**Background**
Makers of small stainless brackets must prove every tapped hole before delivery. Today an operator turns a plug gauge by hand, which is slow and leaves no record. We need a desktop gantry robot that runs thread plug gauges into the holes, tests them and reports each result.

**Goals**
- Test 2,000 threads an hour with one operator, who needs about 3 s to change a bracket.
- Report for each hole whether the gauge went in, its torque, and the thread depth to 0.2 mm.
- Never press a gauge on a workpiece with more than 35 N within the programmed travel, even when a hole is missing.
- Carry 8 kg of workpieces and clamps where the operator loads, and 5 kg of tooling on the vertical axis.
- Factory cost of €6,000 or less at 200 machines a year.

**Constraints**
- First workpiece: bracket 53 x 42 x 4 mm with two M2.5 threads 45 mm apart. Gauges have a 2.5 mm shank.
- Bench space 900 mm wide, 750 mm deep and 750 mm high. A display may overhang on the left.
- No more than 70 kg, for an ordinary workbench.
- 230 V mains, 400 W. Shop air at 0.6 MPa. Later fixtures may need two switched air circuits.
- Indoors, 15 to 35 °C, with fine metal chips about.
- Emergency stop to ISO 13850. Tooling must not drop when power goes.
- Electrics must be reachable without lifting the machine off the bench.
- The maker is a machine builder with its own assembly, machining and sheet-metal shops. It buys castings, mouldings, extrusions, printed parts, weldments, coatings and circuit boards from regional suppliers.

## Design

## What 2,000 threads an hour asks for

A 4 mm thread of 0.45 mm pitch takes 8.9 turns, or 0.53 s each way at 1,000 rpm. With lowering, lifting and the hop to the next hole that makes about 1.9 s. I plan on 2.5 s.

Eight brackets hold 16 threads, and changing them takes 8 × 3 = 24 s. Two gauges working together test them in 8 × 2.5 = 20 s. If a second fixture is loaded meanwhile, the operator sets the pace: 16 threads in 24 s, or 2,400 an hour.

## Choices that set the layout

| Question | Chosen | Rejected | Why it loses |
|---|---|---|---|
| Gauges | two spindles, 80 mm apart | one | 3,600 / 2.5 = 1,440 threads an hour |
| Loading | two Y tables in turn | one table | 16 threads in 20 + 24 s, 1,310 an hour |
| Head support | beam on two columns | beam on one column | the same beam held at one end is at least 16 times softer |
| X and Y drive | belt, 60 mm a turn | ball screw, 10 mm lead | 600 mm/s would need 3,600 rpm from a stepper |
| Z drive | ball screw, 10 mm lead | the same belt drive | 6 kg lifted at 5 m/s² needs 89 N, and the belt drive is rated at 80 N |
| Gentle push | spring-floated heads | limiting Z motor current | 30 N is 0.05 N m at the motor, 4 % of its torque and lost in friction |

Each fixture holds two columns of four brackets at the spindles' pitch. The fixtures stand 290 mm apart and each bracket's holes 45 mm apart, so X needs 335 mm and gets 400. Y gets 300 mm, of which every row and a loading place at the front take 257. Z gets 100 mm. Raised gauges clear the nest plate by 67 mm.

## Moving the tables and the bridge carriage

X and both Y axes share one set of drive parts: a 57 mm closed-loop stepper of 1.2 N m, a 20-tooth pulley, a 15 mm belt and a 15 mm profile rail with two blocks. On a 9.55 mm pitch radius the motor gives 1.2 / 0.00955 = 126 N at peak; I rate the axis at 80 N. A table with 8 kg on it moves about 11 kg. A 44.5 mm hop in 0.3 s needs 2 m/s², or 22 N.

Using this stepper on all four axes, in place of servos, is a cost decision.

The columns see the X drive's reaction. Each is a 28 x 80 mm hollow section. Half of 125 N at beam height bends one by less than 0.1 mm, even reckoned as a free cantilever. Dowels into the base sides and the beam's ends set the bridge square.

## Z must hold when power goes

The ball screw back-drives: 60 N on a 10 mm lead turns it with 0.1 N m. The motor therefore has a 1 N m power-off brake. It hangs behind the Z body and drives the screw through a 1:1 belt, which keeps the unit low. Two angular-contact bearings at the top take the thrust. A small bearing steadies the lower end and lets the screw grow with heat.

## Keeping the push under 35 N

Each head rides on its own short rail. Long springs press it down and short ones carry its weight. Together they seat the 9.5 N head on its lower stop with 13.2 + 9.5 − 17.8 = 4.9 N, and add 0.72 N for each millimetre of lift. Z can push a gauge only 33 mm past the nest's top, so the springs' force ends at 4.9 + 0.72 × 33 = 28.7 N. The float has 35 mm.

Because the head floats, Z's encoder cannot tell thread depth. A laser sensor on the fixed side looks down on the moving spindle plate, with the lower stop as its zero.

A 36 mm geared servo turns each spindle through a disc coupling, and its drive reports torque. A standard ER8 collet takes the gauge.

## Materials and processes at 200 a year

| Pieces | Material | Process | What it asks of the shape |
|---|---|---|---|
| Base sides, front panel, columns, beam, module bodies, beam and Y covers, spindle cases | aluminium 6063-T6 | extruded, sawn, machined | constant section with screw ports and slots drawn in |
| Carriages, Z ends, head plates | aluminium 6061-T6 | milled | fitting bores opened from accessible faces |
| Spindle shafts, posts | stainless 303 | turned | round steps |
| Gauge holders | steel C45 | turned | taper and thread on one axis |
| Floor, rear panel, screen box, emergency stop plate | steel DC01 | laser-cut; panel and box also bent | one thickness in each piece, reliefs where folds meet |
| End caps, Z cap | stainless 304 | laser-cut; Z cap also bent and welded | flat blanks |
| Fixture plates | phenolic laminate | milled | holes and round-cornered pockets |
| Controller board | FR4 | etched, placed | keyed plugs |

The Y bodies alone use 400 × 0.557 = 223 m of section a year, so a die is worth having, and hollow aluminium keeps the mass down. The spindle case needs only 36 m a year and is the weakest case for a die.

Motors, rails, ball screw, bearings, belts, collets, sensors, drives, supplies, touch panel and air parts are bought.

## Power, cables and air

Drives run on 48 V from a 350 W supply; logic has its own 24 V, 100 W supply. The emergency stop opens a two-channel relay. It cuts the drive supply, the drives' enables, the brake and the valves, and closes again only on Reset.

Head and Z cables climb inside the left column, leave through the beam's top and follow a drag chain. The X motor's cables use the right column. A filter regulator feeds two valves and four outlets on the deck.

## Building it and getting back in

1. Join base sides, cross members and front panel; add the deck and both Y modules.
2. Equip the floor on the bench, screw it underneath, and dowel the fixtures onto the tables.
3. Fit the left column, push the X module onto its dowels, then fit the right column.
4. Build Z on the X carriage and hang the assembled heads.
5. Fit chain, screen, rear panel and harness. Plug leads in through three deck openings, then slide the lid shut.

For service, two screws free the lid, which draws out backward between the Y modules. Each spindle unplugs at one connector; its depth sensor's lead ends in a terminal block under the Z cap.

## Check against the brief

| Target | Verdict |
|---|---|
| 2,000 threads/h | to be tested; 2,400 by calculation |
| Gauge entry, torque, depth to 0.2 mm | to be tested |
| Push up to 35 N | springs give 28.7 N at most within Z's travel, and their tolerance and the guide's friction must fit in the 6.3 N left; the knock at touch-down is to be tested and sets Z's speed there |
| 8 kg at the loading place | drive met, 22 N of 80 N; nest stiffness to be tested |
| 5 kg tooling | drive met, 89 N of 250 N; guides under the overhanging load to be tested |
| 900 x 750 x 750 mm | met as modelled: about 815 x 650 x 655 mm; the screen overhangs on the left; whether the guards and light curtains fit in the 100 mm of depth left, which they share with the mains plug, is to be checked |
| 70 kg | to be tested; estimate 60 kg without the guards, light curtains and tray |
| 230 V, 400 W | to be tested; the two supplies could deliver 450 W together, so the drives' current limits must be set to keep the mains draw within 400 W |
| Two air circuits | met: two 5/2 valves, each with its own pair of outlets; the regulator's 0.05 to 0.85 MPa suits the shop air |
| Emergency stop | functions provided; circuit to be tested; the bare panel would give the button no yellow ground, so a yellow plate of 70 x 46 mm lies under its collar and shows at least 4.5 mm all round the 37 mm head |
| Tooling held without power | met while the Z belt is whole: 1 N m against 0.1 N m; missed if it breaks |
| Access to electrics | missed in part: plugs, fuses and the drives' terminals are reached from above, but both power supplies, and changing any of the four outer drives, need the floor off; these must go on a tray that draws out at the rear, and the base may have to grow taller to let it pass under the Y motors |
| First workpiece and gauge | met: eight pockets a fixture, every hole within travel (X 335 of 400 mm, Y 257 of 300), 2.5 mm collet |
| Chips, 15 to 35 °C | to be tested; covers lie over the X, Y and Z guides, but the heads' rails are open and need covers, and the fan and vents need filter mats to keep chips off the electrics |
| €6,000 | not costed; shared steppers, extrusions and stock sections serve it, but the guards, light curtains and tray add to it; parts and shop hours must be priced before release |

Weak spots I pass on or want changed:
- The brake sits on the motor, so a broken Z belt lets the heads drop. A 1 N m power-off brake must act on the ball screw itself and close as soon as the belt breaks, which may need a longer upper end and a taller Z cap.
- The 4.9 N seat holds a 0.97 kg head only up to 5 m/s² of Z acceleration, so the controller's Z ramps must stay below that.
- If Z overruns onto its lower bumper it can go 8 mm further, and the float then runs out. A harder lower stop must end the overrun within 2 mm.
- A gauge's point finds a hole 0.5 mm off, but a bracket has only 0.1 mm of play each way in its pocket. Teaching must be closer than the point allows.
- The machine is open, and a table or a gauge can catch the operator's hand, as can the Z motor, which passes 7 mm above the beam. Fixed guards must close off the heads and the bridge, with an interlocked door for changing gauges, and part the two tables, and a light curtain at each loading place must stop its table while hands are there. The risk assessment must settle their distances, which may take bench depth.

The model that follows doesn't yet have the brake on the screw, the guards and light curtains or the electrics tray. All three hold up its release: the first two because someone could be hurt, the last because your brief asks for it. It also lacks the harder lower stop, the covers for the heads' rails and the filter mats, which must be added too.

design.py (build123d, millimetres) builds the pieces and their assembly, and ends with product, the parts list, where each made piece names the folder of its shop programs. Its other words: bodies: what moves as one, the first standing still; joins: how the copies of a body hold; joints: a tree, each at 0 in the pose drawn; stops: copies that meet at the end of a range; loops: pins that close a linkage; couples: gears, screws, belts and cables; springs: their two ends; cables: drawn only; order: each copy with the way it comes from, and how far; show: about six seconds of the product at work; carries: the load of its use; yearly: how many are made in a year; spec: the ratings, loads, sizes and flows of such a product; drives: what moves each axis; tools: tool points with their payload. Part 1 of 5:

FILE: design.py
"""Desktop gantry robot with two Y tables and two floating thread-gauge spindles."""

import math
from collections import defaultdict
from contextlib import contextmanager
from functools import cache

from build123d import *


# ---- Screws: thread size -> pitch, clearance hole, counterbore, head (diameter, height, key)
PITCH = {3: 0.5, 4: 0.7, 5: 0.8, 6: 1, 8: 1.25}
CLEAR = {3: 3.4, 4: 4.5, 5: 5.5, 6: 6.6, 8: 9}
COUNTERBORE = {3: 6, 4: 8, 5: 9.5, 6: 11}
CAP_HEAD = {3: (5.5, 3, 2.5), 4: (7, 4, 3), 5: (8.5, 5, 4), 6: (10, 6, 5)}  # ISO 4762
BUTTON_HEAD = {3: (5.7, 1.65, 2), 4: (7.6, 2.2, 2.5), 5: (9.5, 2.75, 3)}  # ISO 7380
SUNK_HEAD = {3: (6.72, 1.86, 2)}  # ISO 10642
NUT = {3: (5.5, 2.4), 4: (7, 3.2), 5: (8, 4.7), 8: (13, 6.8)}  # ISO 4032: across flats, height
BEARINGS = {"625": (5, 8.5, 16, 5), "686": (6, 8.2, 13, 5), "698": (8, 11.5, 19, 6), "708A": (8, 12.5, 22, 7)}  # bore, inner ring, outside, width
LEAD_IN, SMALL_LEAD_IN = 0.5, 0.3
FIT = 0.02  # a dowel's hole is reamed so much under size to hold it, or over size to slip on; a spigot is so much under its bore
UP, DOWN, LEFT, RIGHT, FRONT, BACK = (0, 0, 1), (0, 0, -1), (-1, 0, 0), (1, 0, 0), (0, -1, 0), (0, 1, 0)
BOTH = (-1, 1)

# ---- Base: y = 0 is the deck's front edge
BASE_W, BASE_L, BASE_Z, DECK_Z = 630, 575, 18, 125
WALL, SHEET = 3, 1.5
SIDE_W, SIDE_H, SIDE_FLOOR = 25, DECK_Z - BASE_Z, 6
SIDE_X = BASE_W / 2 - SIDE_W
SLOT_Z, SLOT_MOUTH, SLOT_LIP, SLOT_W, SLOT_DEEP, SLOT_NUT_T = (25, 93.5), 5.2, 2, 10.5, 7.5, 5
SIDE_PORTS, PORT_BOSS = [(7, 14), (7, 79)], 9.5
DECK_T = 10
HATCH_W, HATCH_Y = 166, ((36, 274), (306, 424), (458, 556))  # service openings in the deck
LID_W, LID_T, LID_PLAY, LID_FLANGE, LID_SCREWS = 172, 2, 0.3, 22, [(s * 60, 109) for s in BOTH]  # its edges lie under the Y bodies
CROSS_W, CROSS_H, CROSS_Y = 30, 15, (15, 290, 440)
CROSS_Z = DECK_Z - DECK_T - CROSS_H
LEDGE_W, LEDGE_T = 16, 6
PANEL_SCREW_X = (-210, -60, 60, 210)
FLOOR_T, FLOOR_SCREW_X, FLOOR_SCREW_Y = 3, 17, (30, 200, 375, 545)
FOOT_D, FEET = 40, [(s * 268, y) for s in BOTH for y in (35, 535)]
ROCKER_AT, ROCKER_HOLE = (44, 56), (22, 28)
ROCKER_BODY, ROCKER_TABS, ROCKER_TAB_AT = 18, 27, (5, 7)
DSUB_Y, DSUB_Z, DSUB_HOLE, DSUB_PITCH = (89, 137), 58, (19, 11), 25  # D-sub 9
JACK_H, JACK_THREAD, THUMB_SEAT, THUMB_L = 6, 5, 14, 11
AIR_HOLE_Y = 385
FITTING_M, FITTINGS = 12, [(s * 270, y) for s in BOTH for y in (500, 528)]

# ---- Front panel: (y, z) from its top rear edge
PANEL_L = BASE_W - 2 * SHEET
PANEL_OUTLINE = [(0, 0), (-20, 0), (-54, -34), (-54, -68), (-41, -68), (-41, -101), (0, -101)]
PANEL_PORTS = [(-17, -5), (-12, -31), (-13, -66), (-49, -37), (-49, -63), (-36, -96)]
PANEL_BACK = 5
SLOPE_MID, SLOPE = (-37, -17), (0, -math.sin(math.radians(45)), math.cos(math.radians(45)))
START_X, STOP_X, ESTOP_X = 90, 22.5, 260
BUTTON_D, ESTOP_D, PANEL_NUT_T = 16, 22, 4
BUTTON_BODY, BUTTON_DEEP, ESTOP_STEM, ESTOP_GROOVE = 30, 36, (20, 22), (19, -18, -16)
CONTACTS, CONTACTS_Z = (37, 30), (-46, -14)  # the emergency stop's contact block
ESTOP_PLATE = (70, 46)  # its yellow ground, as high as the panel's slope allows
BUTTON_ROOM, ESTOP_ROOM, ROOM_DEEP = (24, (-39, -25)), (44, (-78, -25)), 17  # milled through the ribs from behind
BUTTON_HOLE, ESTOP_HOLE = 16.25, 22.5  # IEC 60947-5-1

# ---- Electrics on the floor and rear panel
BOARD, BOARD_AT, BOARD_LIFT, BOARD_HOLE, CLINCH_D = (170, 100, 1.6), (0, 92), 7, 3.2, 4.2
BOARD_HOLES = [(x, s * 45) for x in (-80, 0, 80) for s in BOTH]
BOARD_PLUGS = {  # name: (x, y) of each keyed plug
    "start 1": (-66, -43), "reset": (-49, -43), "stop": (-32, -43), "start 2": (-15, -43), "relay": (15, -43), "keypad": (32, -43), "service": (49, -43), "power": (66, -43),
    "spindle 1": (-64, 43), "spindle 2": (-40, 43), "z": (-16, 43), "y1": (17, 43), "y2": (40, 43), "x": (63, 43),
    "home y1": (-77, -27), "home x": (-77, -13), "screen": (-77, 2), "head": (-77, 23), "home y2": (77, -18), "fan": (77, 0), "valves": (77, 20)}
DRIVE, DRIVE_HOLES, FLANGE_T = (76, 118, 34), 110, 3
DRIVES = {"z": (-111, 365), "y1": (-27, 365), "y2": (111, 365), "x": (111, 215), "spindle 1": (-111, 215), "spindle 2": (-27, 215)}
POWER_48, POWER_48_AT, POWER_48_HOLES = (115, 215, 30), (210, 290), [(s * 25, t * 75) for s in BOTH for t in BOTH]
POWER_24, POWER_24_AT, POWER_24_HOLES, POWER_THREAD = (97, 129, 30), (180, 88), [(0, -39), (0, 39)], 6
RELAY, RELAY_AT, RELAY_HOLES = (45, 100, 40), (42, 215), 92
FUSES, FUSES_AT, FUSES_HOLES, FUSE_PITCH = (45, 110, 30), (42, 365), 102, 11
CHOPPER, CHOPPER_AT, CHOPPER_HOLES = (45, 76, 30), (14, 507), 68
VALVES, VALVES_AT, VALVES_HOLES = (44, 76, 30), (-45, 507), 68
EARTH_BAR, EARTH_BAR_AT, EARTH_BAR_HOLES, EARTH_WAYS, FRONT_EARTH = (10, 92, 8), (62, 507), 80, [9 * k for k in range(-3, 4)], (200, -80)
MAINS_CLIPS, CLIP_WALL, CLIP_REACH = [(274, y) for y in (125, 280, 435)], 1.5, 9
EARTH_AT, REAR_EARTH, SIDE_EARTH_Y, DECK_EARTH, LUG_T, LUG_L = (215, 490), (262, 38), 385, (167, 395), 0.8, 16
REAR_Z, REAR_FLANGE, REAR_SCREW_X = 68, 16, (-200, -100, 100, 200)
FAN_X, FAN, FAN_T, FAN_HOLES = 55, 60, 15, 50
INLET_X, INLET_HOLE, INLET_PITCH = 228, (28, 32), 36
VENT, VENT_PITCH, VENT_COUNT, REAR_VENT_X, FLOOR_VENT_AT = (50, 4), 9, 12, -210, (-195, 90)

# ---- Bridge
COLUMN_W, COLUMN_D, COLUMN_H, COLUMN_Y = 28, 80, 452, 467
COLUMN_IN, COLUMN_OUT, COLUMN_END = 5, 5, 6  # walls
COLUMN_BOLT_Y, COLUMN_GROOVE_Y, ACCESS_D = 28, 22, 10
COLUMN_X = BASE_W / 2 + COLUMN_W
COLUMN_SEAM_Y, BEAM_SEAM_Y, SEAM = 35, (-10, 20), (1.2, 0.5)
BRIDGE_DOWEL, SIDE_DOWELS, BEAM_DOWELS = 5, [(-12, 10), (-12, 80)], [(11.5, s * 38) for s in BOTH]
BEAM_H, BEAM_Z, BEAM_LIP = 90, 426, -30
BEAM_SEAT, BEAM_WEB, BEAM_RAIL_Z = -15, 6, 21
BEAM_PORTS = [(y, s * 38) for y in (-5, 28) for s in BOTH]
COVER_H, COVER_D, COVER_EDGE, COVER_SCREW, COVER_SEAT = 70, 9, 6, (335, 18), 5
DUCT_Y, DUCT_W, DUCT_LOW, DUCT_HIGH, DUCT_SLOT, DUCT_SLOT_DEEP = 483, 34, (38, 72), (378, 424), (-285, -215), 13  # cable way
GROMMET_D, SCREEN_GLAND, MOTOR_GROMMET_Z = 14, (483, 66), 322
SHELF, SHELF_X, SHELF_SCREW_X, SHELF_SCREW_Z = (30, 20, 2), (-185, 285), (-120, 45, 210), 14.5
KEYPAD, KEYPAD_Z, KEYPAD_SCREW = (21, 80, 74), 340, 20
MAGNET, MAGNET_Z, KEYPAD_POCKET = (12, 3), 15, (6, 3.5)

# ---- Guides and belt drives: x across from the rail, y along from mid travel, z up from the rail's seat
RAIL_W, RAIL_H, RAIL_PITCH, RAIL_SEAT = 15, 10, 40, 5.5  # MGN15
BLOCK_W, BLOCK_L, BLOCK_H, BLOCK_PITCH = 32, 42, 16, 44  # MGN15C
BLOCK_HOLES = [(s * 12.5, t * 10) for s in BOTH for t in BOTH]
CARRIAGE_HOLES = [(x, y + s * BLOCK_PITCH / 2) for s in BOTH for x, y in BLOCK_HOLES]
CARRIAGE_L, CARRIAGE_GRIP = 76, 2.8
STRIKER_W, STRIKER_Y, STRIKER_Z = 14, (43.5, 48), 10.5  # the carriage's noses, which shield the blocks' end caps
SEAT_W, SEAT_H, SHOULDER = 20, 1, 2
MOTOR_W, MOTOR_L, BRAKE_L, MOTOR_FLANGE, MOTOR_PILOT, MOTOR_PITCH, SHAFT_D, SHAFT_L, FLAT_DEEP = 57, 76, 30, 5, 38.1, 47.14, 8, 25, 0.5  # NEMA 23
SHAFT_FLAT = SHAFT_D / 2 - FLAT_DEEP
MOTOR_HOLES = [(s * MOTOR_PITCH / 2, t * MOTOR_PITCH / 2) for s in BOTH for t in BOTH]
MOTOR_SEAT, MOTOR_WINDOW, MOTOR_SOCKETS, SOCKET_OUT = 38.2, 59, (18, 7), 34
ROTOR_D, ROTOR_Z = 30, (-42, -14)
PULLEY_D, PULLEY_FLANGE, PULLEY_Z, PULLEY_SCREW_Z, PULLEY_TEETH, BELT_PITCH = 18.4, 25, -3, 2.8, 20, 3  # HTD 3M
BELT_X, BELT_Z, BELT_W, BELT_T, BELT_TOOTH, BELT_SQUEEZE = 33, 3.5, 15, 1.3, 1.2, 0.2
JAW_X, JAW_W, JAW_L, JAW_Z, JAW_TOP, JAW_GAP = BELT_X - PULLEY_D / 2, 10, 30, BELT_Z, 19, 2
JAW_GAPS = [k * BELT_PITCH for k in range(-4, 5)]
JAW_SCREWS, FLAG_SCREWS = [(JAW_X + 5.5, s * 11) for s in BOTH], [(s * 4.5, 9.5) for s in BOTH]
FLAG_T, FLAG_REACH = 1, 35
SWITCH_X, SWITCH_PITCH, SWITCH_EAR, SWITCH_LEG = JAW_X + JAW_W + FLAG_T / 2, 18, 2.5, 4.5
IDLER_Z, IDLER_H, IDLER_FLANGE, IDLER_RIM, IDLER_PLATE_T = 2.5, 18, 23, 0.8, 3
SPACER_D, SPACER_BORE, SPACER_L = 8, 5.1, 4
IDLER_SEAT, IDLER_BORE, IDLER_FLOOR = 15.99, 12, 3.5  # 625 bearings, N7
IDLER_SCREWS, IDLER_NUT_ROOM, IDLER_TAKE_UP = [(s * 7, -23) for s in BOTH], 18, 8
BUMPER_D, BUMPER_H, BUMPER_Z, BUMPER_GAP, BUMPER_THREAD = 12, 14, 16.5, 1, 5.6
END_STOP, END_STOP_SCREWS, END_STOP_GRIP = (14, 30, 22), [(0, 14.5), (0, 24)], 15.6
X_TRAVEL, X_RAIL, X_IDLER, X_PULLEY, X_NOW = 400, 510, -261, 262, -13
Y_TRAVEL, Y_RAIL, Y_IDLER, Y_PULLEY, Y_NOW = 300, 405, -218, 260, -5
X_PLATE_TOP, X_WING, X_WING_TOP = 23, (37, 46), 40

# ---- Y modules and fixtures
Y_X, Y_W, Y_H, Y_L = 136.5, 108, 30, 557
Y_MID, Y_RAIL_X, Y_SEAT = 260, -14, 5
Y_RIB, Y_RIB_H, Y_GROOVE, Y_SKIRT, Y_COVER_T = (36, 53), 11, (5, 3), 11.5, 2
Y_BODY_PORT, Y_COVER_PORT = (40.5, 7), (50, 26)
Y_SCREWS = [(s * 31, y) for s in BOTH for y in (110, 290, 470)]
Y_PLATE_TOP, Y_DROP, Y_ARM, Y_WING, Y_WING_TOP = 22, (38, 45), (7, 12.5), (55, 64), 28
TABLE, TABLE_SCREWS = (130, 150, 10), [(s * 59.5, t * 26) for s in BOTH for t in BOTH]
FIXTURE_OUT, FIXTURE_AHEAD = 8.5, 23
FIXTURE_W, FIXTURE_L, FIXTURE_R, FIXTURE_CHAMFER, SUB_TAIL = 160, 224, 8, 1, 16
SUB_T, FIXTURE_T, NEST_T, POST_D, POST_L, POST_THREAD, POST_CHAMFER = 8, 10, 12, 8, 38, 8, 0.3
POST_SEAT, KEY_HOLE = 2, 9
FIXTURE_SCREWS = [(s * 44, t * 65) for s in BOTH for t in BOTH]
DOWEL_D, FIXTURE_DOWELS = 6, [(73, -94), (-73, 92)]
TABLE_DOWELS = [(0, -40), (0, 46)]  # unequal, so that the sub plate goes on one way only
WING_DOWEL, WING_DOWELS = 4, [(s * sum(Y_WING) / 2, 0) for s in BOTH]
POSTS = [(s * x, y) for s in BOTH for x, y in ((67, -104), (74, 0), (74, 103))]
HEAD_PITCH, NEST_PITCH, NEST_FIRST = 80, 44.5, -90
NESTS = [(s * HEAD_PITCH / 2, NEST_FIRST + k * NEST_PITCH) for s in BOTH for k in range(4)]
PART_W, PART_L, PART_T, PART_LEG, PART_BAR, PART_TAB, PART_HOLE, NEST_PLAY = 53, 33, 4, 8, 12, (16, 9), (22.5, 6), 0.1
RELIEF_DEEP = 9
HINGES, HINGE_SPACER, HINGE_SCREW_X = [(s * 43, 102) for s in BOTH], (46, 10, 6), 11
LEAF, LEAF_HOLE_Y, BARREL_D, BARREL_L, HINGE_PIN, LEAF_FOLDED = (34, 13, 1), 7.5, 3.5, 12, 1.5, -177
CATCH, CATCH_SCREW_X = (64, 9, 10), 25
CATCH_Y = (CATCH[1] - FIXTURE_L) / 2

# ---- Z unit: x from its middle, y backward from the ball screw, z up from the body's foot
Z_Y, Z_FOOT, Z_L, Z_TRAVEL = 369, 358, 204, 100
Z_W, Z_SIDE, Z_FRONT, Z_BACK, Z_SEAT = 76, 7.5, -5, 43, 38
Z_NOSE, Z_CORNER, Z_FOOT_T = -20, 11, 8
Z_COVER_W, Z_COVER_T, Z_COVER_Y, Z_GROOVE = 42, 2, -17, 2
Z_PORTS = [(s * 34, y) for s in BOTH for y in (1, 29)]
Z_RAIL, Z_RAIL_MID, Z_CARRIAGE, Z_BLOCKS_UP = 190, 95.5, 144, 2
Z_MOUNT_X, Z_SWITCH = 24, (-23.5, 180)
Z_BUMPERS = ((23.5, 3), (23.5, 22))
Z_RELIEF_DEEP, Z_RELIEF_R = 5, 3.5  # room in the foot for the lower bumper's stroke
Z_WING, Z_WING_L, Z_WING_FRONT, Z_LUG, Z_PLATE_T = (22, 30), 58, -21, 11, 6
SCREW_D, SCREW_LEAD, SCREW_END_D, NUT_D, NUT_FLANGE_T = 12, 10, 6, 24, 10  # the screw's top is an FK8 end
NUT_HOLES = [(s * 16 * math.cos(math.radians(30)), t * 16 * math.sin(math.radians(30))) for s in BOTH for t in BOTH]
Z_TOP_T, Z_TOP_BACK, Z_MOTOR_Y, Z_MOTOR_PLATE_T, Z_PULLEY_LIFT = 22, 124, 75, 4, 2
THRUST_D, THRUST_W, RETAINER_T, RETAINER_HOLES = 22, 7, 4, [(s * 15, t * 8) for s in BOTH for t in BOTH]
THRUST_PROUD = 0.4  # the pair stands so far out of its seat, so that the retainer clamps the outer rings
THRUST_Z = Z_L - THRUST_PROUD
Z_MOTOR_SCREWS = [(s * 24, Z_MOTOR_Y + t * 36) for s in BOTH for t in BOTH]
Z_LEAD_HOLE, JUNCTION, JUNCTION_AT, JUNCTION_PITCH = (-22, 28), (14, 30, 20), (-23, 0), 22
CAP_T, CAP_H, CAP_GAP, CAP_SCREWS = 1, 54, 0.5, [(15, 5), (112, 5)]
CAP_HOLE = (-24, 38)

# ---- Drag chain
LINK, LINK_H, LINK_W, LINK_CHEEK, CHAIN_Y = 30, 18, 38, 2, 516
CHAIN_STRAIGHT, CHAIN_FIXED, LINK_BEND, CHAIN_HEADINGS = 9, 5, 47, (15, 45, 75, 103, 133, 164, 188, 193, 194)
CHAIN_END_X, CHAIN_END_HOLES = 26, [(16, 0), (26, 0)]
BRACKET_T, BRACKET_SCREWS = 3, [(-2, 117), (14, 117)]

# ---- Heads: from the spindle's axis, z up from the top of the spindle plate
HEAD_Y, HEAD_Z = 285, 435
HEAD_PLATE, HEAD_PLATE_SCREWS = (166, 10, 57), [(s * 26, t * 18) for s in BOTH for t in BOTH]
STOP, STOP_Z, STOP_SCREW = (4, 17, 20), -5, 6
BACK_W, BACK_Y, BACK_Z = 30, (43, 53), (-86, 95)
WING_W, WING_T, WING_Z, WING_SCREWS = 79, 7, (38, 85), [(s * 34.5, z) for s in BOTH for z in (43, 79.5)]
HEAD_RAIL, HEAD_RAIL_MID, HEAD_BLOCK, KEEPER_AT = 110, -31, -34, (-11.5, -81)
FLOAT = (0, 35)  # the springs seat the head on its lower stop with 5 N; it lifts further than Z can push the gauge past the nest
PLATE_W, PLATE_Y, PLATE_T = 58, (-22, 42), 9
SLIDER_W, SLIDER_Y, SLIDER_FOOT, SLIDER_SCREW_X = 54, (17, 27), -54, 19
NOSE_R, NOSE_H, NOSE_EAR, NOSE_SCREW_X, NOSE_SEAT, NOSE_BEARING = 14, 13, 8, 21, 18.99, 6  # 698 bearings, N7
CASE_SPIGOT, HEAD_DOWEL, PLATE_DOWEL_X, NOSE_DOWELS = (38, 2), 3, 12, [(s * 16, -50.5) for s in BOTH]  # these put servo and spindle in line
CASE_W, CASE_D, CASE_L, CASE_WALL, CASE_CORNER, CASE_FOOT_T, CASE_TOP_T = 56, 42, 91, 2, 3.5, 7, 6
CASE_PORTS = [(s * 23.5, t * 9) for s in BOTH for t in BOTH]
SERVO_D, SERVO_L, SERVO_PILOT, SERVO_HOLES = 36, 83, 22, [(14, 0), (0, 14), (-14, 0), (0, -14)]
GLAND_M, SOCKET_H, SOCKET_BORE, PLUG_Z = 12, 12, 9, (6, 68)  # M12 circular connector
ROD_D, ROD_X, ROD_Y, ROD_Z, ROD_L, ROD_THREADS = 4, 23.5, 37, -8, 126, (9, 16)
GUIDE_Z, GUIDE_H, GUIDE_FRONT, GUIDE_WEB, GUIDE_SCREW_X = 85, 10, 31, 6, 8
SLEEVE_D, SLEEVE_WALL, SPRING_D, SPRING_WIRE, LIFT_SPRING_L = 6, 0.8, 8, 0.6, 12.5
SENSOR, SENSOR_Z, SENSOR_HOLES, STRIP_T = (36, 17, 28), 143, [(-14, -9), (14, 9)], 3
STRIP_KNEE, STRIP_BEND, STRIP_RADIUS = 25, 2.5, 4  # the bend aims the sensor's beam midway between the spindle case and the rail
COUPLING_D, COUPLING_Z, COUPLING_HUB = 25, (-37, -13), 8
SPINDLE_TOP = COUPLING_Z[0] + COUPLING_HUB - SLIDER_FOOT
COLLAR_D, COLLAR_L, SPINDLE_TAIL, JOURNAL_D, TAIL_D = 11, 4, 13, 8.005, 7.98  # the journal is k5
HOLDER_D, HOLDER_L, HOLDER_NOSE, HOLDER_BORE_L, HOLDER_SCREW_Z = 22, 19, 13, 14, -7
HOLDER_HOLE, HOLDER_BEVEL, NOSE_RELIEF, HOLDER_FLATS = 5.2, 2, (8.8, 2), (19, 9)
COLLET_D, COLLET_L, COLLET_TAPER, COLLET_M, COLLET_PITCH = 8, 10, 8, 10, 0.75  # ER8
COLLET_SMALL = COLLET_D - 2 * COLLET_L * math.tan(math.radians(COLLET_TAPER))
GAUGE_D, GAUGE_PITCH, GAUGE_L, GAUGE_TIP, GAUGE_POINT = 2.5, 0.45, 50, -132, (1, 1.2)

# ---- Screen: from the middle of the box's face
BOX_W, BOX_H, BOX_D, BOX_AT, BOX_TILT, BOX_SWIVEL = 255, 186, 70, (-438, 230, 416), 24, 4
BOX_SCREWS, BOX_SLOT, BOX_SLOT_Y = [(y, s * 84) for y in (10, 60) for s in BOTH], (44, 16), 26
BEZEL, TOUCH_BODY, DISPLAY = (184, 133, 6), (160, 110, 32), (143, 79)
TOUCH_HOLES = [(s * 86, t * 60) for s in BOTH for t in BOTH]
TILT_AT, TILT_T, TILT_H, TILT_SCREW_X, TILT_PLAY = (100, 16), 3, 28, 9, 0.15
BAR_W, BAR_H, BAR_GAP, BAR_PITCH = 16, 18, 32, 163
BAR_GRIP, SPRING_WASHER = 10, (6.4, 10, 0.7)
KNUCKLE, ARM_BLOCK, ARM_PIVOT, ARM_SCREWS = (44, 20), (25, 40), 16, [(s * 13, t * 8) for s in BOTH for t in BOTH]
STOP_PIN, STOP_PIN_OUT, SWING_PIN, SWIVEL_PIN = 5, 6, 22, 16  # pins in the bars, so far from each pivot, keep the screen out of the heads' path
TILT = (-13, 61)  # from where the screen is set, until something meets

# ---- Cables: diameters, the lanes in chain and duct, and the places on a drive's terminal row
LEAD_D, SIGNAL_D, POWER_D, SPINDLE_CABLE_D = 2.5, 4, 5, 7
LANES = {"spindle 1": -11, "spindle 2": -3.7, "z motor": 2.6, "z encoder": 7.4, "head": 12}
TERMINALS = {"signal": -40, "encoder": -15, "motor": 12, "power": 36}

# ---- Air
REGULATOR_AT, REGULATOR_NECK, REGULATOR_PORT_Z = (-349, 319, 100), 30, -17
AIR_BRACKET_T, AIR_BRACKET_W, AIR_BRACKET_H, AIR_SCREW_Y = 3, 42, 21, 14

# ---- Places that follow from the sizes
SCREEN = Pos(BOX_AT) * Rot(Z=BOX_SWIVEL) * Rot(X=-BOX_TILT)
KNUCKLE_AT = (SCREEN * Pos(0, *TILT_AT)).position
ARM_ANGLE = math.degrees(math.acos((-COLUMN_X - ARM_PIVOT - KNUCKLE_AT.X) / BAR_PITCH))
ARM_Y = KNUCKLE_AT.Y + BAR_PITCH * math.sin(math.radians(ARM_ANGLE))
SWING = [s * math.degrees(math.acos((ARM_BLOCK[0] - ARM_PIVOT + STOP_PIN / 2) / SWING_PIN)) - ARM_ANGLE for s in BOTH]
SWIVEL = [s * math.degrees(math.acos((KNUCKLE[1] + STOP_PIN) / 2 / SWIVEL_PIN)) + ARM_ANGLE - BOX_SWIVEL - 90 for s in BOTH]
STOP_PINS = [(SWING_PIN - BAR_PITCH / 2, 0), (BAR_PITCH / 2 - SWIVEL_PIN, 0)]
SENSOR_SEAT = Pos(0, STRIP_RADIUS, STRIP_KNEE) * Rot(X=-STRIP_BEND) * Pos(0, -STRIP_RADIUS, SENSOR_Z - GUIDE_Z - STRIP_KNEE)  # from the strip's foot
CUT = Mode.SUBTRACT
ON, UNDER = (Align.CENTER, Align.CENTER, Align.MIN), (Align.CENTER, Align.CENTER, Align.MAX)


# ======== Features. "way" is the outward direction of the face that a hole starts in.
def facing(point, way):
    return Plane(Vector(point), z_dir=way).location


def level(points, z, dx=0, dy=0):
    return [(x + dx, y + dy, z) for x, y in points]


def about(size, middle=0):
    return middle - size / 2, middle + size / 2


def rect(us, vs, radius=0, mode=Mode.ADD):
    """A rectangle between limits, in the open sketch."""
    width, height = abs(us[1] - us[0]), abs(vs[1] - vs[0])
    with Locations((sum(us) / 2, sum(vs) / 2)):
        RectangleRounded(width, height, radius, mode=mode) if radius else Rectangle(width, height, mode=mode)


def rect_pair(us, vs, mode=Mode.ADD):
    for s in BOTH:
        rect([s * u for u in us], vs, mode=mode)


def circles(points, d, mode=Mode.ADD):
    with Locations(*points):
        Circle(d / 2, mode=mode)


def block(xs, ys, zs, mode=Mode.ADD):
    with Locations((sum(xs) / 2, sum(ys) / 2, sum(zs) / 2)):
        Box(*(abs(b - a) for a, b in (xs, ys, zs)), mode=mode)


def bosses(points, way, d, height):
    with Locations(*[facing(p, way) for p in points]):
        Cylinder(d / 2, height, align=ON)


def disc(d, zs, mode=Mode.ADD):
    with Locations((0, 0, min(zs))):
        Cylinder(d / 2, abs(zs[1] - zs[0]), align=ON, mode=mode)


def drilled(points, way, d, depth):
    with Locations(*[facing(p, way) for p in points]):
        Cylinder(d / 2, depth, align=UNDER, mode=CUT)


def tapped(points, way, m, depth, blind=True):
    """A thread at its major diameter; under a blind one the tap drill goes three pitches further."""
    drilled(points, way, m, depth)
    if blind:
        drilled(points, way, m - PITCH[m], depth + 3 * PITCH[m])


def counterbored(points, way, m, depth, grip):
    drilled(points, way, CLEAR[m], depth)
    drilled(points, way, COUNTERBORE[m], depth - grip)


def bored(points, way, d, depth, lead=LEAD_IN):
    """A fitting bore with its lead-in chamfer."""
    drilled(points, way, d, depth)
    with Locations(*[facing(p, way) for p in points]):
        Cone(d / 2, d / 2 + lead, lead, align=UNDER, mode=CUT)


def dowel_holes(points, way, d, depth, blind=False):
    """Reamed holes; under a blind one the drill goes further than the reamer."""
    bored(points, way, d, depth, SMALL_LEAD_IN)
    if blind:
        drilled(points, way, round(d) - 0.15, depth + 1)


def countersunk(points, way, m, depth):
    bored(points, way, CLEAR[m], depth, (SUNK_HEAD[m][0] - CLEAR[m]) / 2)


def turned(outline):
    """Revolves (diameter, z) corners about z."""
    with BuildSketch(Plane.XZ) as half:
        Polygon(*[(d / 2, z) for d, z in outline], align=None)
    revolve(half.sketch, Axis.Z)


def hexagon(across, zs, mode=Mode.ADD):
    with BuildSketch(Plane.XY.offset(zs[0])) as flats:
        RegularPolygon(across / 2, 6, major_radius=False)
    extrude(flats.sketch, zs[1] - zs[0], mode=mode)


def bent(plane, corners, thickness):
    """The section of a bent sheet whose outer face runs anticlockwise through the corners; the inside radius is one thickness."""
    with BuildSketch(plane) as section:
        with BuildLine():
            Polyline(*corners)
            offset(amount=thickness, side=Side.LEFT, kind=Kind.INTERSECTION)
        make_face()
        for corner in corners[1:-1]:
            outside, inside = (Vector(v) for v in section.vertices().sort_by_distance((*corner, 0))[:2])
            for point, radius in ((inside, thickness), (outside, 2 * thickness)):
                fillet(section.vertices().sort_by_distance(point)[0], radius)
    return section.sketch


def rail_holes(length):
    count = int((length - 10) // RAIL_PITCH) + 1
    return [(k - (count - 1) / 2) * RAIL_PITCH for k in range(count)]


def end_stops(travel):
    """The place of the stop block at each end of a belt axis."""
    return [Rot(Z=turn) * Pos(0, travel / 2 + STRIKER_Y[1] + BUMPER_GAP + BUMPER_H) for turn in (180, 0)]


def home_at(travel):
    return -travel / 2 - FLAG_REACH + 3


def drive_holes(frame, seat, travel, rail, idler):
    """The holes of a belt axis in its body, whose wall is `seat` thick under the rail."""
    way = Plane(frame).z_dir

    def placed(points):
        return [(frame * Pos(p)).position for p in points]

    tapped(placed((0, y, 0) for y in rail_holes(rail)), way, 3, seat, blind=False)
    tapped(placed((stop * Pos(p)).position for stop in end_stops(travel) for p in END_STOP_SCREWS), way, 4, seat, blind=False)
    tapped(placed(level(IDLER_SCREWS, -SEAT_H, BELT_X, idler)), way, 4, seat - SEAT_H, blind=False)
    tapped(placed((SWITCH_X, home_at(travel) + s * SWITCH_PITCH / 2, -SEAT_H) for s in BOTH), way, 3, seat - SEAT_H, blind=False)
    drilled(placed([(SWITCH_X, home_at(travel), -SEAT_H)]), way, ACCESS_D, seat - SEAT_H)
    drilled(placed([(BELT_X, idler, -SEAT_H)]), way, IDLER_NUT_ROOM, seat - SEAT_H)


# ======== Base
def side_section():
    with BuildSketch(Plane.XZ) as section:
        rect((0, SIDE_W), (0, SIDE_H), 0.8)
        rect((WALL, SIDE_W - WALL), (SIDE_FLOOR, SIDE_H - WALL), 1, CUT)
        rect((SIDE_W - SLOT_DEEP - 2.5, SIDE_W - 1), about(SLOT_W + 5, SLOT_Z[0]), 1)
        rect((SIDE_W - SLOT_DEEP - 2.5, SIDE_W - 1), (SLOT_Z[1] - SLOT_W / 2 - 2.5, SIDE_H - 1), 1)
        for z in SLOT_Z:
            rect((SIDE_W - SLOT_DEEP, SIDE_W - SLOT_LIP), about(SLOT_W, z), mode=CUT)
            rect((SIDE_W - SLOT_LIP, SIDE_W), about(SLOT_MOUTH, z), mode=CUT)
        rect((-LEDGE_W, 1), (CROSS_Z - BASE_Z - LEDGE_T, CROSS_Z - BASE_Z))
        circles(SIDE_PORTS, PORT_BOSS)
    return section.sketch


def side_member():
    with BuildPart() as part:
        extrude(side_section(), BASE_L, dir=BACK)
        tapped([(x, BASE_L, z) for x, z in SIDE_PORTS], BACK, 5, 10)
        tapped([(-LEDGE_W / 2, y, CROSS_Z - BASE_Z) for y in CROSS_Y], UP, 6, LEDGE_T, blind=False)
        tapped([(FLOOR_SCREW_X, y, 0) for y in FLOOR_SCREW_Y], DOWN, 4, SIDE_FLOOR, blind=False)
        dowel_holes([(SIDE_W, COLUMN_Y + y, z) for y, z in SIDE_DOWELS], RIGHT, BRIDGE_DOWEL + FIT, WALL)
        with BuildSketch(Plane.YZ):
            rect(about(DUCT_W, DUCT_Y), DUCT_LOW, 4.5)
        extrude(amount=SIDE_W, mode=CUT)
    return part.part


def make_left_side():
    with BuildPart() as part:
        add(side_member())
        drilled([(SIDE_W, AIR_HOLE_Y, REGULATOR_AT[2] + REGULATOR_PORT_Z - BASE_Z)], RIGHT, GROMMET_D, SIDE_W)
        mirror(about=Plane.YZ, mode=Mode.REPLACE)
    return part.part


def make_right_side():
    with BuildPart() as part:
        add(side_member())
        with BuildSketch(Plane.YZ.offset(SIDE_W)):
            rect(about(ROCKER_HOLE[0], ROCKER_AT[0]), about(ROCKER_HOLE[1], ROCKER_AT[1]), 2)
            for y in DSUB_Y:
                rect(about(DSUB_HOLE[0], y), about(DSUB_HOLE[1], DSUB_Z), 2)
        extrude(amount=-WALL, mode=CUT)
        tapped([(SIDE_W, y + s * DSUB_PITCH / 2, DSUB_Z) for y in DSUB_Y for s in BOTH], RIGHT, 3, WALL, blind=False)
        with BuildSketch(Plane.YZ):  # for the switch's sleeve
            rect(about(DUCT_W, ROCKER_AT[0]), about(DUCT_W, ROCKER_AT[1]), 4.5)
        extrude(amount=WALL, mode=CUT)
        drilled([(0, y, DSUB_Z) for y in DSUB_Y], LEFT, 22, WALL)  # lead holes
        tapped([(-LEDGE_W / 2, SIDE_EARTH_Y, CROSS_Z - BASE_Z)], UP, 4, LEDGE_T, blind=False)  # earth point
    return part.part


def make_cross_member():
    with BuildPart() as part:
        Box(2 * SIDE_X - 1, CROSS_W, CROSS_H, align=ON)
        counterbored([(s * (SIDE_X - LEDGE_W / 2), 0, CROSS_H) for s in BOTH], UP, 6, CROSS_H, 8.5)
        tapped([(s * Y_X, 0, CROSS_H) for s in BOTH], UP, 6, CROSS_H, blind=False)
        drilled([(x, CROSS_W / 2, CROSS_H / 2) for x in PANEL_SCREW_X], BACK, CLEAR[5], CROSS_W)
    return part.part


def panel_section():
    (upper_y, upper_z), (lower_y, lower_z) = PANEL_PORTS[1:3]
    with BuildSketch(Plane.YZ) as section:
        outline = Polygon(*PANEL_OUTLINE, align=None)
        fillet(section.vertices(), 0.8)
        offset(outline, -WALL, kind=Kind.INTERSECTION, mode=CUT)
        rect((-PANEL_BACK, -1), (upper_z, -1))
        rect((-PANEL_BACK, 0), (lower_z, upper_z), mode=CUT)  # open at the back for the wiring
        rect((upper_y, 0), about(WALL, upper_z))
        rect((lower_y, 0), about(WALL, lower_z))
        circles(PANEL_PORTS, 7)
    return section.sketch


def switch_rooms():
    with BuildSketch(Plane.XZ) as rooms:
        for x in (-START_X, -STOP_X, STOP_X, START_X):
            rect(about(BUTTON_ROOM[0], x), BUTTON_ROOM[1], 4.5)
        rect(about(ESTOP_ROOM[0], ESTOP_X), ESTOP_ROOM[1], 4.5)
    return rooms.sketch


def make_front_panel():
    with BuildPart() as part:
        extrude(panel_section(), PANEL_L / 2, both=True)
        extrude(switch_rooms(), ROOM_DEEP, dir=FRONT, mode=CUT)
        tapped([(FRONT_EARTH[0], 0, FRONT_EARTH[1])], BACK, 4, WALL, blind=False)  # earth point
        for s in BOTH:
            tapped([(s * PANEL_L / 2, y, z) for y, z in PANEL_PORTS], (s, 0, 0), 3, 8)
        tapped([(x, 0, -DECK_T - CROSS_H / 2) for x in PANEL_SCREW_X], BACK, 5, PANEL_BACK, blind=False)
        drilled([(s * x, *SLOPE_MID) for s in BOTH for x in (START_X, STOP_X)], SLOPE, BUTTON_HOLE, WALL + 1)
        drilled([(ESTOP_X, *SLOPE_MID)], SLOPE, ESTOP_HOLE, WALL + 1)
    return part.part


def make_end_cap():
    with BuildPart() as part:
        with BuildSketch(Plane.YZ) as outline:
            Polygon(*PANEL_OUTLINE, align=None)
            fillet(outline.vertices(), 1)
            circles(PANEL_PORTS, CLEAR[3], CUT)
        extrude(amount=SHEET / 2, both=True)
    return part.part


def make_emergency_stop_plate():
    with BuildPart() as part:
        with BuildSketch():
            RectangleRounded(*ESTOP_PLATE, 3)
            Circle(ESTOP_HOLE / 2, mode=CUT)
        extrude(amount=SHEET)
    return part.part


def y_drive(side):
    return Pos(side * Y_X + Y_RAIL_X, Y_MID, DECK_Z + Y_SEAT)


def make_deck():
    with BuildPart() as part:
        with BuildSketch():
            rect(about(2 * SIDE_X - 1), (0.5, BASE_L))
            for ys in HATCH_Y:
                rect(about(HATCH_W), ys, 6.5, CUT)
            for s in BOTH:  # the Y motors reach through to their modules
                rect(about(MOTOR_WINDOW, s * Y_X + Y_RAIL_X + BELT_X), about(MOTOR_WINDOW, Y_MID + Y_PULLEY), 6.5, CUT)
        extrude(amount=-DECK_T)
        block(about(LID_W + 1), (0, BASE_L), (-LID_T - LID_PLAY, 0), CUT)  # the lid slides in this recess
        tapped(level(FITTINGS, 0), UP, FITTING_M, DECK_T, blind=False)  # M12 x 1
        tapped([(*DECK_EARTH, 0)], UP, 4, DECK_T, blind=False)  # earth point
        tapped([(x, BASE_L, -DECK_T / 2) for x in REAR_SCREW_X], BACK, 4, 8)
        for s in BOTH:  # under the Y modules
            rail = s * Y_X + Y_RAIL_X
            counterbored([(s * Y_X, y, 0) for y in CROSS_Y], UP, 6, DECK_T, 3.5)
            tapped(level(Y_SCREWS, 0, s * Y_X), UP, 4, DECK_T, blind=False)
            drilled(level(IDLER_SCREWS, 0, rail + BELT_X, Y_MID + Y_IDLER), UP, CLEAR[6], DECK_T)  # room for the screws' tips
            drilled([(rail + SWITCH_X, Y_MID + home_at(Y_TRAVEL), 0)], UP, ACCESS_D, DECK_T)
    return part.part


def make_deck_lid():
    """It covers the electrics between the Y modules, and is drawn out backward by its flange."""
    back, top = BASE_L + SHEET + LID_T, DECK_Z - LID_PLAY
    with BuildPart() as part:
        extrude(bent(Plane.YZ, [(back, -LID_FLANGE), (back, 0), (0.5, 0)], LID_T), LID_W / 2, both=True)
        fillet(part.edges().filter_by(Axis.Y).group_by(Axis.Z)[0], 4)
        drilled([(x, back, z - top) for x, z in LID_SCREWS], BACK, CLEAR[3], LID_T)
    return part.part


def flange_screws():
    """Where the drives, relay, fuses, chopper and valves are screwed to the floor."""
    units = [(at, DRIVE_HOLES) for at in DRIVES.values()] + [(RELAY_AT, RELAY_HOLES), (FUSES_AT, FUSES_HOLES), (CHOPPER_AT, CHOPPER_HOLES), (VALVES_AT, VALVES_HOLES)]
    return [(x, y + s * pitch / 2) for (x, y), pitch in units for s in BOTH]


def earth_bar_screws():
    return [(EARTH_BAR_AT[0], y) for y in about(EARTH_BAR_HOLES, EARTH_BAR_AT[1])]


def floor_screws():
    edge = [(s * (SIDE_X + FLOOR_SCREW_X), y, 0) for s in BOTH for y in FLOOR_SCREW_Y]
    return edge, level(POWER_48_HOLES, 0, *POWER_48_AT) + level(POWER_24_HOLES, 0, *POWER_24_AT)


def vents(at):
    with Locations(at), GridLocations(VENT_PITCH, 0, VENT_COUNT, 1):
        SlotOverall(*VENT, rotation=90, mode=CUT)


def make_floor():
    with BuildPart() as part:
        with BuildSketch():
            rect(about(BASE_W - 2), (1, BASE_L - 1), 3)
            for points in (*floor_screws(), [EARTH_AT]):
                circles(points, CLEAR[4], CUT)
            circles(FEET, CLEAR[8], CUT)
            vents(FLOOR_VENT_AT)
        extrude(amount=FLOOR_T)
        drilled(level(BOARD_HOLES, FLOOR_T, *BOARD_AT), UP, CLINCH_D, FLOOR_T)  # for self-clinching standoffs
        tapped(level(flange_screws(), FLOOR_T) + level(MAINS_CLIPS, FLOOR_T, CLIP_REACH), UP, 3, FLOOR_T, blind=False)
        tapped(level(earth_bar_screws(), FLOOR_T), UP, 4, FLOOR_T, blind=False)
    return part.part


def make_rear_panel():  # screwed to the sides and the deck's edge; its flange reaches under the floor
    foot, middle = -FLOOR_T - 0.5 - SHEET, REAR_Z - BASE_Z
    with BuildPart() as part:
        with BuildSketch(Plane.XZ):
            rect(about(BASE_W), (-SHEET, SIDE_H), 2)
            rect(about(LID_W + 2), about(10, SIDE_H), 1, CUT)
            circles([(s * (SIDE_X + x), z) for s in BOTH for x, z in SIDE_PORTS], CLEAR[5], CUT)
            circles([(x, SIDE_H - DECK_T / 2) for x in REAR_SCREW_X], CLEAR[4], CUT)
            circles([(x, z - BASE_Z) for x, z in LID_SCREWS], CLINCH_D, CUT)
            vents((REAR_VENT_X, middle))
            rect(about(INLET_HOLE[0], INLET_X), about(INLET_HOLE[1], middle), 2, CUT)  # IEC 60320 C14
            circles([(x, middle) for x in about(INLET_PITCH, INLET_X)], CLEAR[3], CUT)
            circles([(REAR_EARTH[0], REAR_EARTH[1] - BASE_Z)], CLEAR[4], CUT)
            with Locations((FAN_X, middle)):
                with GridLocations(FAN_HOLES, FAN_HOLES, 2, 2):
                    Circle(CLEAR[4] / 2, mode=CUT)
                with GridLocations(6.5, 0, 7, 1):
                    SlotOverall(42, VENT[1], rotation=90, mode=CUT)
        extrude(amount=SHEET, dir=BACK)
        extrude(bent(Plane.YZ, [(SHEET - REAR_FLANGE, foot), (SHEET, foot), (SHEET, 1)], SHEET), BASE_W / 2, both=True)
    return part.part


def make_controller_board():
    with BuildPart() as part:
        with BuildSketch():
            Rectangle(*BOARD[:2])
            circles(BOARD_HOLES, BOARD_HOLE, CUT)
        extrude(amount=BOARD[2])
    return part.part


def make_regulator_bracket():
    reach = -BASE_W / 2 - REGULATOR_AT[0]
    with BuildPart() as part:
        extrude(bent(Plane.XZ, [(-AIR_BRACKET_W / 2, 0), (reach, 0), (reach, AIR_BRACKET_H)], AIR_BRACKET_T), AIR_BRACKET_W / 2, both=True)
        fillet(part.edges().filter_by(Axis.Z).group_by(Axis.X)[0], 18)
        fillet(part.edges().filter_by(Axis.X).group_by(Axis.Z)[-1], 4)
        drilled([(0, 0, AIR_BRACKET_T)], UP, REGULATOR_NECK + 0.5, AIR_BRACKET_T)
        drilled([(reach, s * AIR_SCREW_Y, BASE_Z + SLOT_Z[1] - REGULATOR_AT[2]) for s in BOTH], RIGHT, CLEAR[5], AIR_BRACKET_T)
    return part.part


# ======== Bridge
def column_section():
    with BuildSketch() as section:
        rect((0, COLUMN_W), about(COLUMN_D), 1.5)
        rect((COLUMN_IN, COLUMN_W - COLUMN_OUT), about(COLUMN_D - 2 * COLUMN_END), 0.6, CUT)
        for s in BOTH:
            rect((0, 1.2), about(2, s * COLUMN_GROOVE_Y), mode=CUT)
            rect((COLUMN_W - SEAM[1], COLUMN_W), about(SEAM[0], s * COLUMN_SEAM_Y), mode=CUT)
    return section.sketch


def column_cap_screws():
    return [(0, s * (COLUMN_D - COLUMN_END) / 2) for s in BOTH]


def column_dowels():
    return SIDE_DOWELS + [(y, BEAM_Z - BASE_Z + z) for y, z in BEAM_DOWELS]


def column():
    bolts = [(s * COLUMN_BOLT_Y, z) for s in BOTH for z in SLOT_Z] + [(y, BEAM_Z - BASE_Z + z) for y, z in BEAM_PORTS]
    with BuildPart() as part:
        extrude(column_section(), COLUMN_H)
        drilled([(0, y, z) for y, z in bolts], LEFT, CLEAR[5], COLUMN_IN)
        drilled([(COLUMN_W, y, z) for y, z in bolts], RIGHT, COUNTERBORE[5], COLUMN_OUT)
        dowel_holes([(0, y, z) for y, z in column_dowels()], LEFT, BRIDGE_DOWEL - FIT, COLUMN_IN)
        tapped(level(column_cap_screws(), COLUMN_H, COLUMN_W / 2), UP, 3, 8)
        tapped([(COVER_SCREW[0] - BASE_W / 2, -COLUMN_D / 2, BEAM_Z - BASE_Z + s * COVER_SCREW[1]) for s in BOTH], FRONT, 4, COLUMN_END, blind=False)
        with BuildSketch(Plane.YZ):
            for heights in (DUCT_LOW, DUCT_HIGH):
                rect(about(DUCT_W, DUCT_Y - COLUMN_Y), heights, 4.5)
        extrude(amount=COLUMN_IN, mode=CUT)
    return part.part


def make_left_column():
    with BuildPart() as part:
        add(column())
        tapped([(COLUMN_W, ARM_Y - COLUMN_Y + y, KNUCKLE_AT.Z - BASE_Z + z) for y, z in ARM_SCREWS], RIGHT, 5, COLUMN_OUT, blind=False)
        tapped([(COLUMN_W, SCREEN_GLAND[0] - COLUMN_Y, SCREEN_GLAND[1])], RIGHT, GLAND_M, COLUMN_OUT, blind=False)  # M12 x 1.5
        mirror(about=Plane.YZ, mode=Mode.REPLACE)
    return part.part


def make_right_column():
    with BuildPart() as part:
        add(column())
        tapped([(COLUMN_W, s * KEYPAD_SCREW, KEYPAD_Z - BASE_Z) for s in BOTH], RIGHT, 3, COLUMN_OUT, blind=False)
        drilled([(COLUMN_W / 2, COLUMN_D / 2, MOTOR_GROMMET_Z)], BACK, GROMMET_D, COLUMN_END)
    return part.part


def make_column_cap():
    with BuildPart() as part:
        with BuildSketch():
            RectangleRounded(COLUMN_W, COLUMN_D + 1, 1.5)
            circles(column_cap_screws(), CLEAR[3], CUT)
        extrude(amount=SHEET)
    return part.part


BEAM_DRIVE = Plane((0, BEAM_SEAT, BEAM_RAIL_Z), x_dir=DOWN, z_dir=FRONT).location

def beam_section(allowance=0):
    """A box for the cables behind an open channel for the guide; the allowance is milled off the rail's seat."""
    with BuildSketch(Plane.YZ) as section:
        rect((BEAM_LIP, COLUMN_D / 2), about(BEAM_H), 2.5)
        rect((BEAM_LIP, BEAM_SEAT + SEAT_H), about(BEAM_H - 2 * WALL), mode=CUT)
        rect((BEAM_SEAT + BEAM_WEB, COLUMN_D / 2 - WALL), about(BEAM_H - 2 * WALL), mode=CUT)
        rect((BEAM_SEAT - allowance, BEAM_SEAT + SEAT_H), about(SEAT_W, BEAM_RAIL_Z))
        rect((BEAM_SEAT - SHOULDER, BEAM_SEAT), (BEAM_RAIL_Z + RAIL_W / 2 - allowance, BEAM_RAIL_Z + SEAT_W / 2))
        for y, z in BEAM_PORTS + BEAM_DOWELS:
            rect(about(PORT_BOSS, y), about(PORT_BOSS, z), 2)
        for y in BEAM_SEAM_Y:
            rect(about(SEAM[0], y), (BEAM_H / 2 - SEAM[1], BEAM_H / 2), mode=CUT)
    return section.sketch


def make_beam():
    motor_z, web = BEAM_RAIL_Z - BELT_X, BEAM_SEAT + BEAM_WEB
    with BuildPart() as part:
        extrude(beam_section(), BASE_W / 2, both=True)
        with BuildSketch(Plane.XZ.offset(-web)):
            rect(about(MOTOR_WINDOW, X_PULLEY), about(MOTOR_WINDOW, motor_z), 6.5)
        extrude(amount=COLUMN_D, dir=BACK, mode=CUT)
        with BuildSketch(Plane.XY.offset(BEAM_H / 2)):
            rect(DUCT_SLOT, about(DUCT_W, DUCT_Y - COLUMN_Y + 1), 4.5)
        extrude(amount=-DUCT_SLOT_DEEP, mode=CUT)
        drive_holes(BEAM_DRIVE, BEAM_WEB, X_TRAVEL, X_RAIL, X_IDLER)
        bored([(X_PULLEY, web, motor_z)], BACK, MOTOR_SEAT, BEAM_WEB)  # NEMA 23 pilot
        tapped([(X_PULLEY + x, web, motor_z + z) for x, z in MOTOR_HOLES], BACK, 4, BEAM_WEB, blind=False)
        tapped([(x, COLUMN_D / 2, BEAM_H / 2 - SHELF_SCREW_Z) for x in SHELF_SCREW_X], BACK, 3, WALL, blind=False)
        for s in BOTH:
            tapped([(s * BASE_W / 2, y, z) for y, z in BEAM_PORTS], (s, 0, 0), 5, 13)
            dowel_holes([(s * BASE_W / 2, y, z) for y, z in BEAM_DOWELS], (s, 0, 0), BRIDGE_DOWEL + FIT, 6)
    return part.part


def beam_cover_section():
    half, skin = COVER_H / 2, 2.5
    with BuildSketch(Plane.YZ) as section:
        with BuildLine():
            Polyline((-COVER_EDGE, -half), (0, -half), (0, half), (-COVER_EDGE, half))
            ThreePointArc((-COVER_EDGE, half), (-COVER_D, 0), (-COVER_EDGE, -half))
        make_face()
        fillet(section.vertices().group_by(Axis.X)[0], 2)
        rect((-COVER_EDGE + 0.5, 1), about(2 * COVER_SCREW[1] - 10), 0.8, CUT)
        for s in BOTH:
            rect((-COVER_EDGE + 2, 1), (s * (COVER_SCREW[1] + 5), s * (half - skin)), 0.8, CUT)
    return section.sketch


def make_beam_cover():
    with BuildPart() as part:
        extrude(beam_cover_section(), COLUMN_X, both=True)
        counterbored([(s * COVER_SCREW[0], -COVER_D, t * COVER_SCREW[1]) for s in BOTH for t in BOTH], FRONT, 4, COVER_D, COVER_SEAT)
    return part.part


@cache
def chain_pivots():
    """(x, z, heading) of each link from the fixed end on, and last the pivot of the carriage's end piece."""
    low, high = BEAM_Z + (BEAM_H + LINK_H) / 2, Z_FOOT + Z_L + LINK_H / 2
    rise = sum(LINK * math.sin(math.radians(a)) for a in CHAIN_HEADINGS)
    headings = [0] * CHAIN_STRAIGHT + [*CHAIN_HEADINGS, 180 + math.degrees(math.asin((low + rise - high) / LINK))]
    x, z, pivots = X_NOW + CHAIN_END_X - sum(LINK * math.cos(math.radians(a)) for a in headings), low, []
    for a in headings:
        pivots.append((x, z, a))
        x, z = x + LINK * math.cos(math.radians(a)), z + LINK * math.sin(math.radians(a))
    return [*pivots, (x, z, 180)]


def chain_anchor_screws():
    return [(chain_pivots()[0][0] - x, CHAIN_Y - COLUMN_Y - COLUMN_D / 2 + y) for x, y in CHAIN_END_HOLES]


def shelf_section():
    width, height, wall = SHELF
    with BuildSketch(Plane.YZ.offset(SHELF_X[0])) as section:
        rect((0, width), (-wall, 0))
        rect((0, wall), (-height, 0))
    return section.sketch


def make_chain_shelf():
    wall = SHELF[2]
    with BuildPart() as part:
        extrude(shelf_section(), SHELF_X[1] - SHELF_X[0], dir=RIGHT)
        drilled([(x, 0, -SHELF_SCREW_Z) for x in SHELF_SCREW_X], FRONT, CLEAR[3], wall)
        drilled(level(chain_anchor_screws(), 0), UP, CLEAR[3], wall)
    return part.part


def make_keypad_plate():  # the keypad hangs on the heads of its two screws, and the magnets hold it there
    with BuildPart() as part:
        with BuildSketch(Plane.YZ):
            RectangleRounded(60, 50, 4)
        extrude(amount=BRACKET_T)
        drilled([(BRACKET_T, s * KEYPAD_SCREW, 0) for s in BOTH], RIGHT, CLEAR[3], BRACKET_T)
    return part.part


# ======== Belt axes
def belt_side(top):
    """What both carriages have toward the guide: a nose for each bumper, the belt's relief and lug, and the screws of blocks and jaw.
    The slit is narrower than the belt's back: as the jaw's countersunk screws seat, their cones draw it toward the lug and squeeze the belt."""
    with BuildSketch(Plane.XY.offset(BLOCK_H)) as plan:
        Rectangle(BLOCK_W, CARRIAGE_L)
        Rectangle(STRIKER_W, 2 * STRIKER_Y[1])
        fillet(plan.vertices().sort_by_distance((0, 0, 0))[:4], 6.5)
    extrude(plan.sketch, top - BLOCK_H)
    for s in BOTH:
        block(about(STRIKER_W), [s * y for y in STRIKER_Y], (STRIKER_Z, BLOCK_H))
    lug = JAW_X - BELT_T + BELT_SQUEEZE
    block((lug, BELT_X + PULLEY_FLANGE / 2), about(CARRIAGE_L), (BLOCK_H, JAW_TOP), CUT)
    block((BLOCK_W / 2 + 1, lug), about(JAW_L), (JAW_Z, BLOCK_H))
    counterbored(level(CARRIAGE_HOLES, top), UP, 3, top - BLOCK_H, CARRIAGE_GRIP)
    countersunk(level(JAW_SCREWS, top), UP, 3, top - JAW_TOP)


def make_x_carriage():
    with BuildPart() as part:
        with BuildSketch(Plane.XZ.shift_origin((BEAM_RAIL_Z, 0, 0))):
            rect(about(2 * X_WING[1]), (BLOCK_H, X_PLATE_TOP))
            rect_pair(X_WING, (BLOCK_H, X_WING_TOP))
        extrude(amount=CARRIAGE_L / 2, both=True)
        belt_side(X_PLATE_TOP)
        tapped([(BEAM_RAIL_Z + s * sum(X_WING) / 2, t * Z_MOUNT_X, X_WING_TOP) for s in BOTH for t in BOTH], UP, 5, 13)
    return part.part


def make_y_carriage():
    with BuildPart() as part:
        with BuildSketch(Plane.XZ.shift_origin((-Y_RAIL_X, 0, 0))):
            rect(about(2 * Y_DROP[1]), (BLOCK_H, Y_PLATE_TOP))
            rect_pair(Y_DROP, (Y_ARM[0], Y_PLATE_TOP))
            rect_pair((Y_DROP[0], Y_WING[1]), Y_ARM)
            rect_pair(Y_WING, (Y_ARM[0], Y_WING_TOP))
        extrude(amount=CARRIAGE_L / 2, both=True)
        belt_side(Y_PLATE_TOP)
        tapped(level(TABLE_SCREWS, Y_WING_TOP, -Y_RAIL_X), UP, 4, 10)
        dowel_holes(level(WING_DOWELS, Y_WING_TOP, -Y_RAIL_X), UP, WING_DOWEL - FIT, 6, blind=True)
    return part.part


def make_belt_jaw():
    with BuildPart() as part:
        with BuildSketch(Plane.XY.offset(JAW_Z)):
            rect((0, JAW_W), about(JAW_L))
            circles([(0, y) for y in JAW_GAPS], JAW_GAP, CUT)  # half-round gaps, which the HTD 3M teeth fill without play
        extrude(amount=JAW_TOP - JAW_Z)
        tapped(level(JAW_SCREWS, JAW_TOP, -JAW_X), UP, 3, 8)
        tapped([(JAW_W, y, z) for y, z in FLAG_SCREWS], RIGHT, 3, 5)
    return part.part


def make_stop_block():  # holds a bumper end on to the carriage
    width, length, height = END_STOP
    with BuildPart() as part:
        block(about(width), (0, length), (0, height))
        counterbored(level(END_STOP_SCREWS, height), UP, 4, height, END_STOP_GRIP)
        tapped([(0, 0, BUMPER_Z)], FRONT, 4, BUMPER_THREAD)
    return part.part


def make_home_flag():
    with BuildPart() as part:
        with BuildSketch(Plane.YZ):
            rect((-FLAG_REACH, 10), about(9, FLAG_SCREWS[0][1]), 1)
            circles(FLAG_SCREWS, CLEAR[3], CUT)
        extrude(amount=FLAG_T)
    return part.part


def make_idler():
    with BuildPart() as part:
        turned([(IDLER_BORE, 0), (IDLER_FLANGE, 0), (IDLER_FLANGE, IDLER_RIM), (PULLEY_D, IDLER_RIM), (PULLEY_D, IDLER_H - IDLER_RIM),
                (IDLER_FLANGE, IDLER_H - IDLER_RIM), (IDLER_FLANGE, IDLER_H), (IDLER_BORE, IDLER_H)])
        bored([(0, 0, IDLER_H)], UP, IDLER_SEAT, IDLER_H - IDLER_FLOOR)
    return part.part


def make_idler_spacer():
    with BuildPart() as part:
        Cylinder(SPACER_D / 2, SPACER_L, align=ON)
        Hole(SPACER_BORE / 2)
    return part.part


def make_idler_plate():  # its slots tension the belt
    with BuildPart() as part:
        with BuildSketch():
            rect(about(26), (-33, 7), 3)
            with Locations(*IDLER_SCREWS):
                SlotCenterToCenter(IDLER_TAKE_UP, CLEAR[4], rotation=90, mode=CUT)
        extrude(amount=IDLER_PLATE_T)
        tapped([(0, 0, IDLER_PLATE_T)], UP, 5, IDLER_PLATE_T, blind=False)
    return part.part


def y_body_section(allowance=0):
    with BuildSketch(Plane.XZ) as section:
        rect(about(2 * Y_RIB[1]), (0, Y_SEAT - SEAT_H))
        rect_pair(Y_RIB, (0, Y_RIB_H))
        rect_pair((Y_RIB[1] - Y_GROOVE[0], Y_RIB[1]), about(Y_GROOVE[1], Y_RIB_H / 2), CUT)
        fillet(section.vertices(), 0.8)
        rect(about(SEAT_W, Y_RAIL_X), (1, Y_SEAT + allowance))
        rect((Y_RAIL_X, 2), (1, Y_SEAT))  # thread for the motor's inner screws
        rect((Y_RAIL_X - SEAT_W / 2, Y_RAIL_X - RAIL_W / 2 + allowance), (1, Y_SEAT + SHOULDER))
    return section.sketch


def make_y_body():
    with BuildPart() as part:
        extrude(y_body_section(), Y_L, dir=BACK)
        drive_holes(Pos(Y_RAIL_X, Y_MID - SHEET, Y_SEAT), Y_SEAT, Y_TRAVEL, Y_RAIL, Y_IDLER)
        drilled(level(Y_SCREWS, 0, 0, -SHEET), DOWN, CLEAR[4], Y_SEAT)
        motor = (Y_RAIL_X + BELT_X, Y_MID + Y_PULLEY - SHEET)
        drilled([(*motor, 0)], DOWN, MOTOR_SEAT, Y_RIB_H)  # NEMA 23 pilot
        tapped(level(MOTOR_HOLES, 0, *motor), DOWN, 4, Y_RIB_H, blind=False)
        for y, way in ((0, FRONT), (Y_L, BACK)):
            tapped([(s * Y_BODY_PORT[0], y, Y_BODY_PORT[1]) for s in BOTH], way, 4, 9)
    return part.part


def y_cover_section():
    with BuildSketch(Plane.XZ) as section:
        rect(about(Y_W), (Y_H - Y_COVER_T, Y_H))
        rect_pair((Y_COVER_PORT[0] - 3, Y_W / 2), (Y_H - Y_SKIRT, Y_H))  # skirts that bear a hand leaning on the cover
        fillet(section.vertices(), 0.8)
    return section.sketch
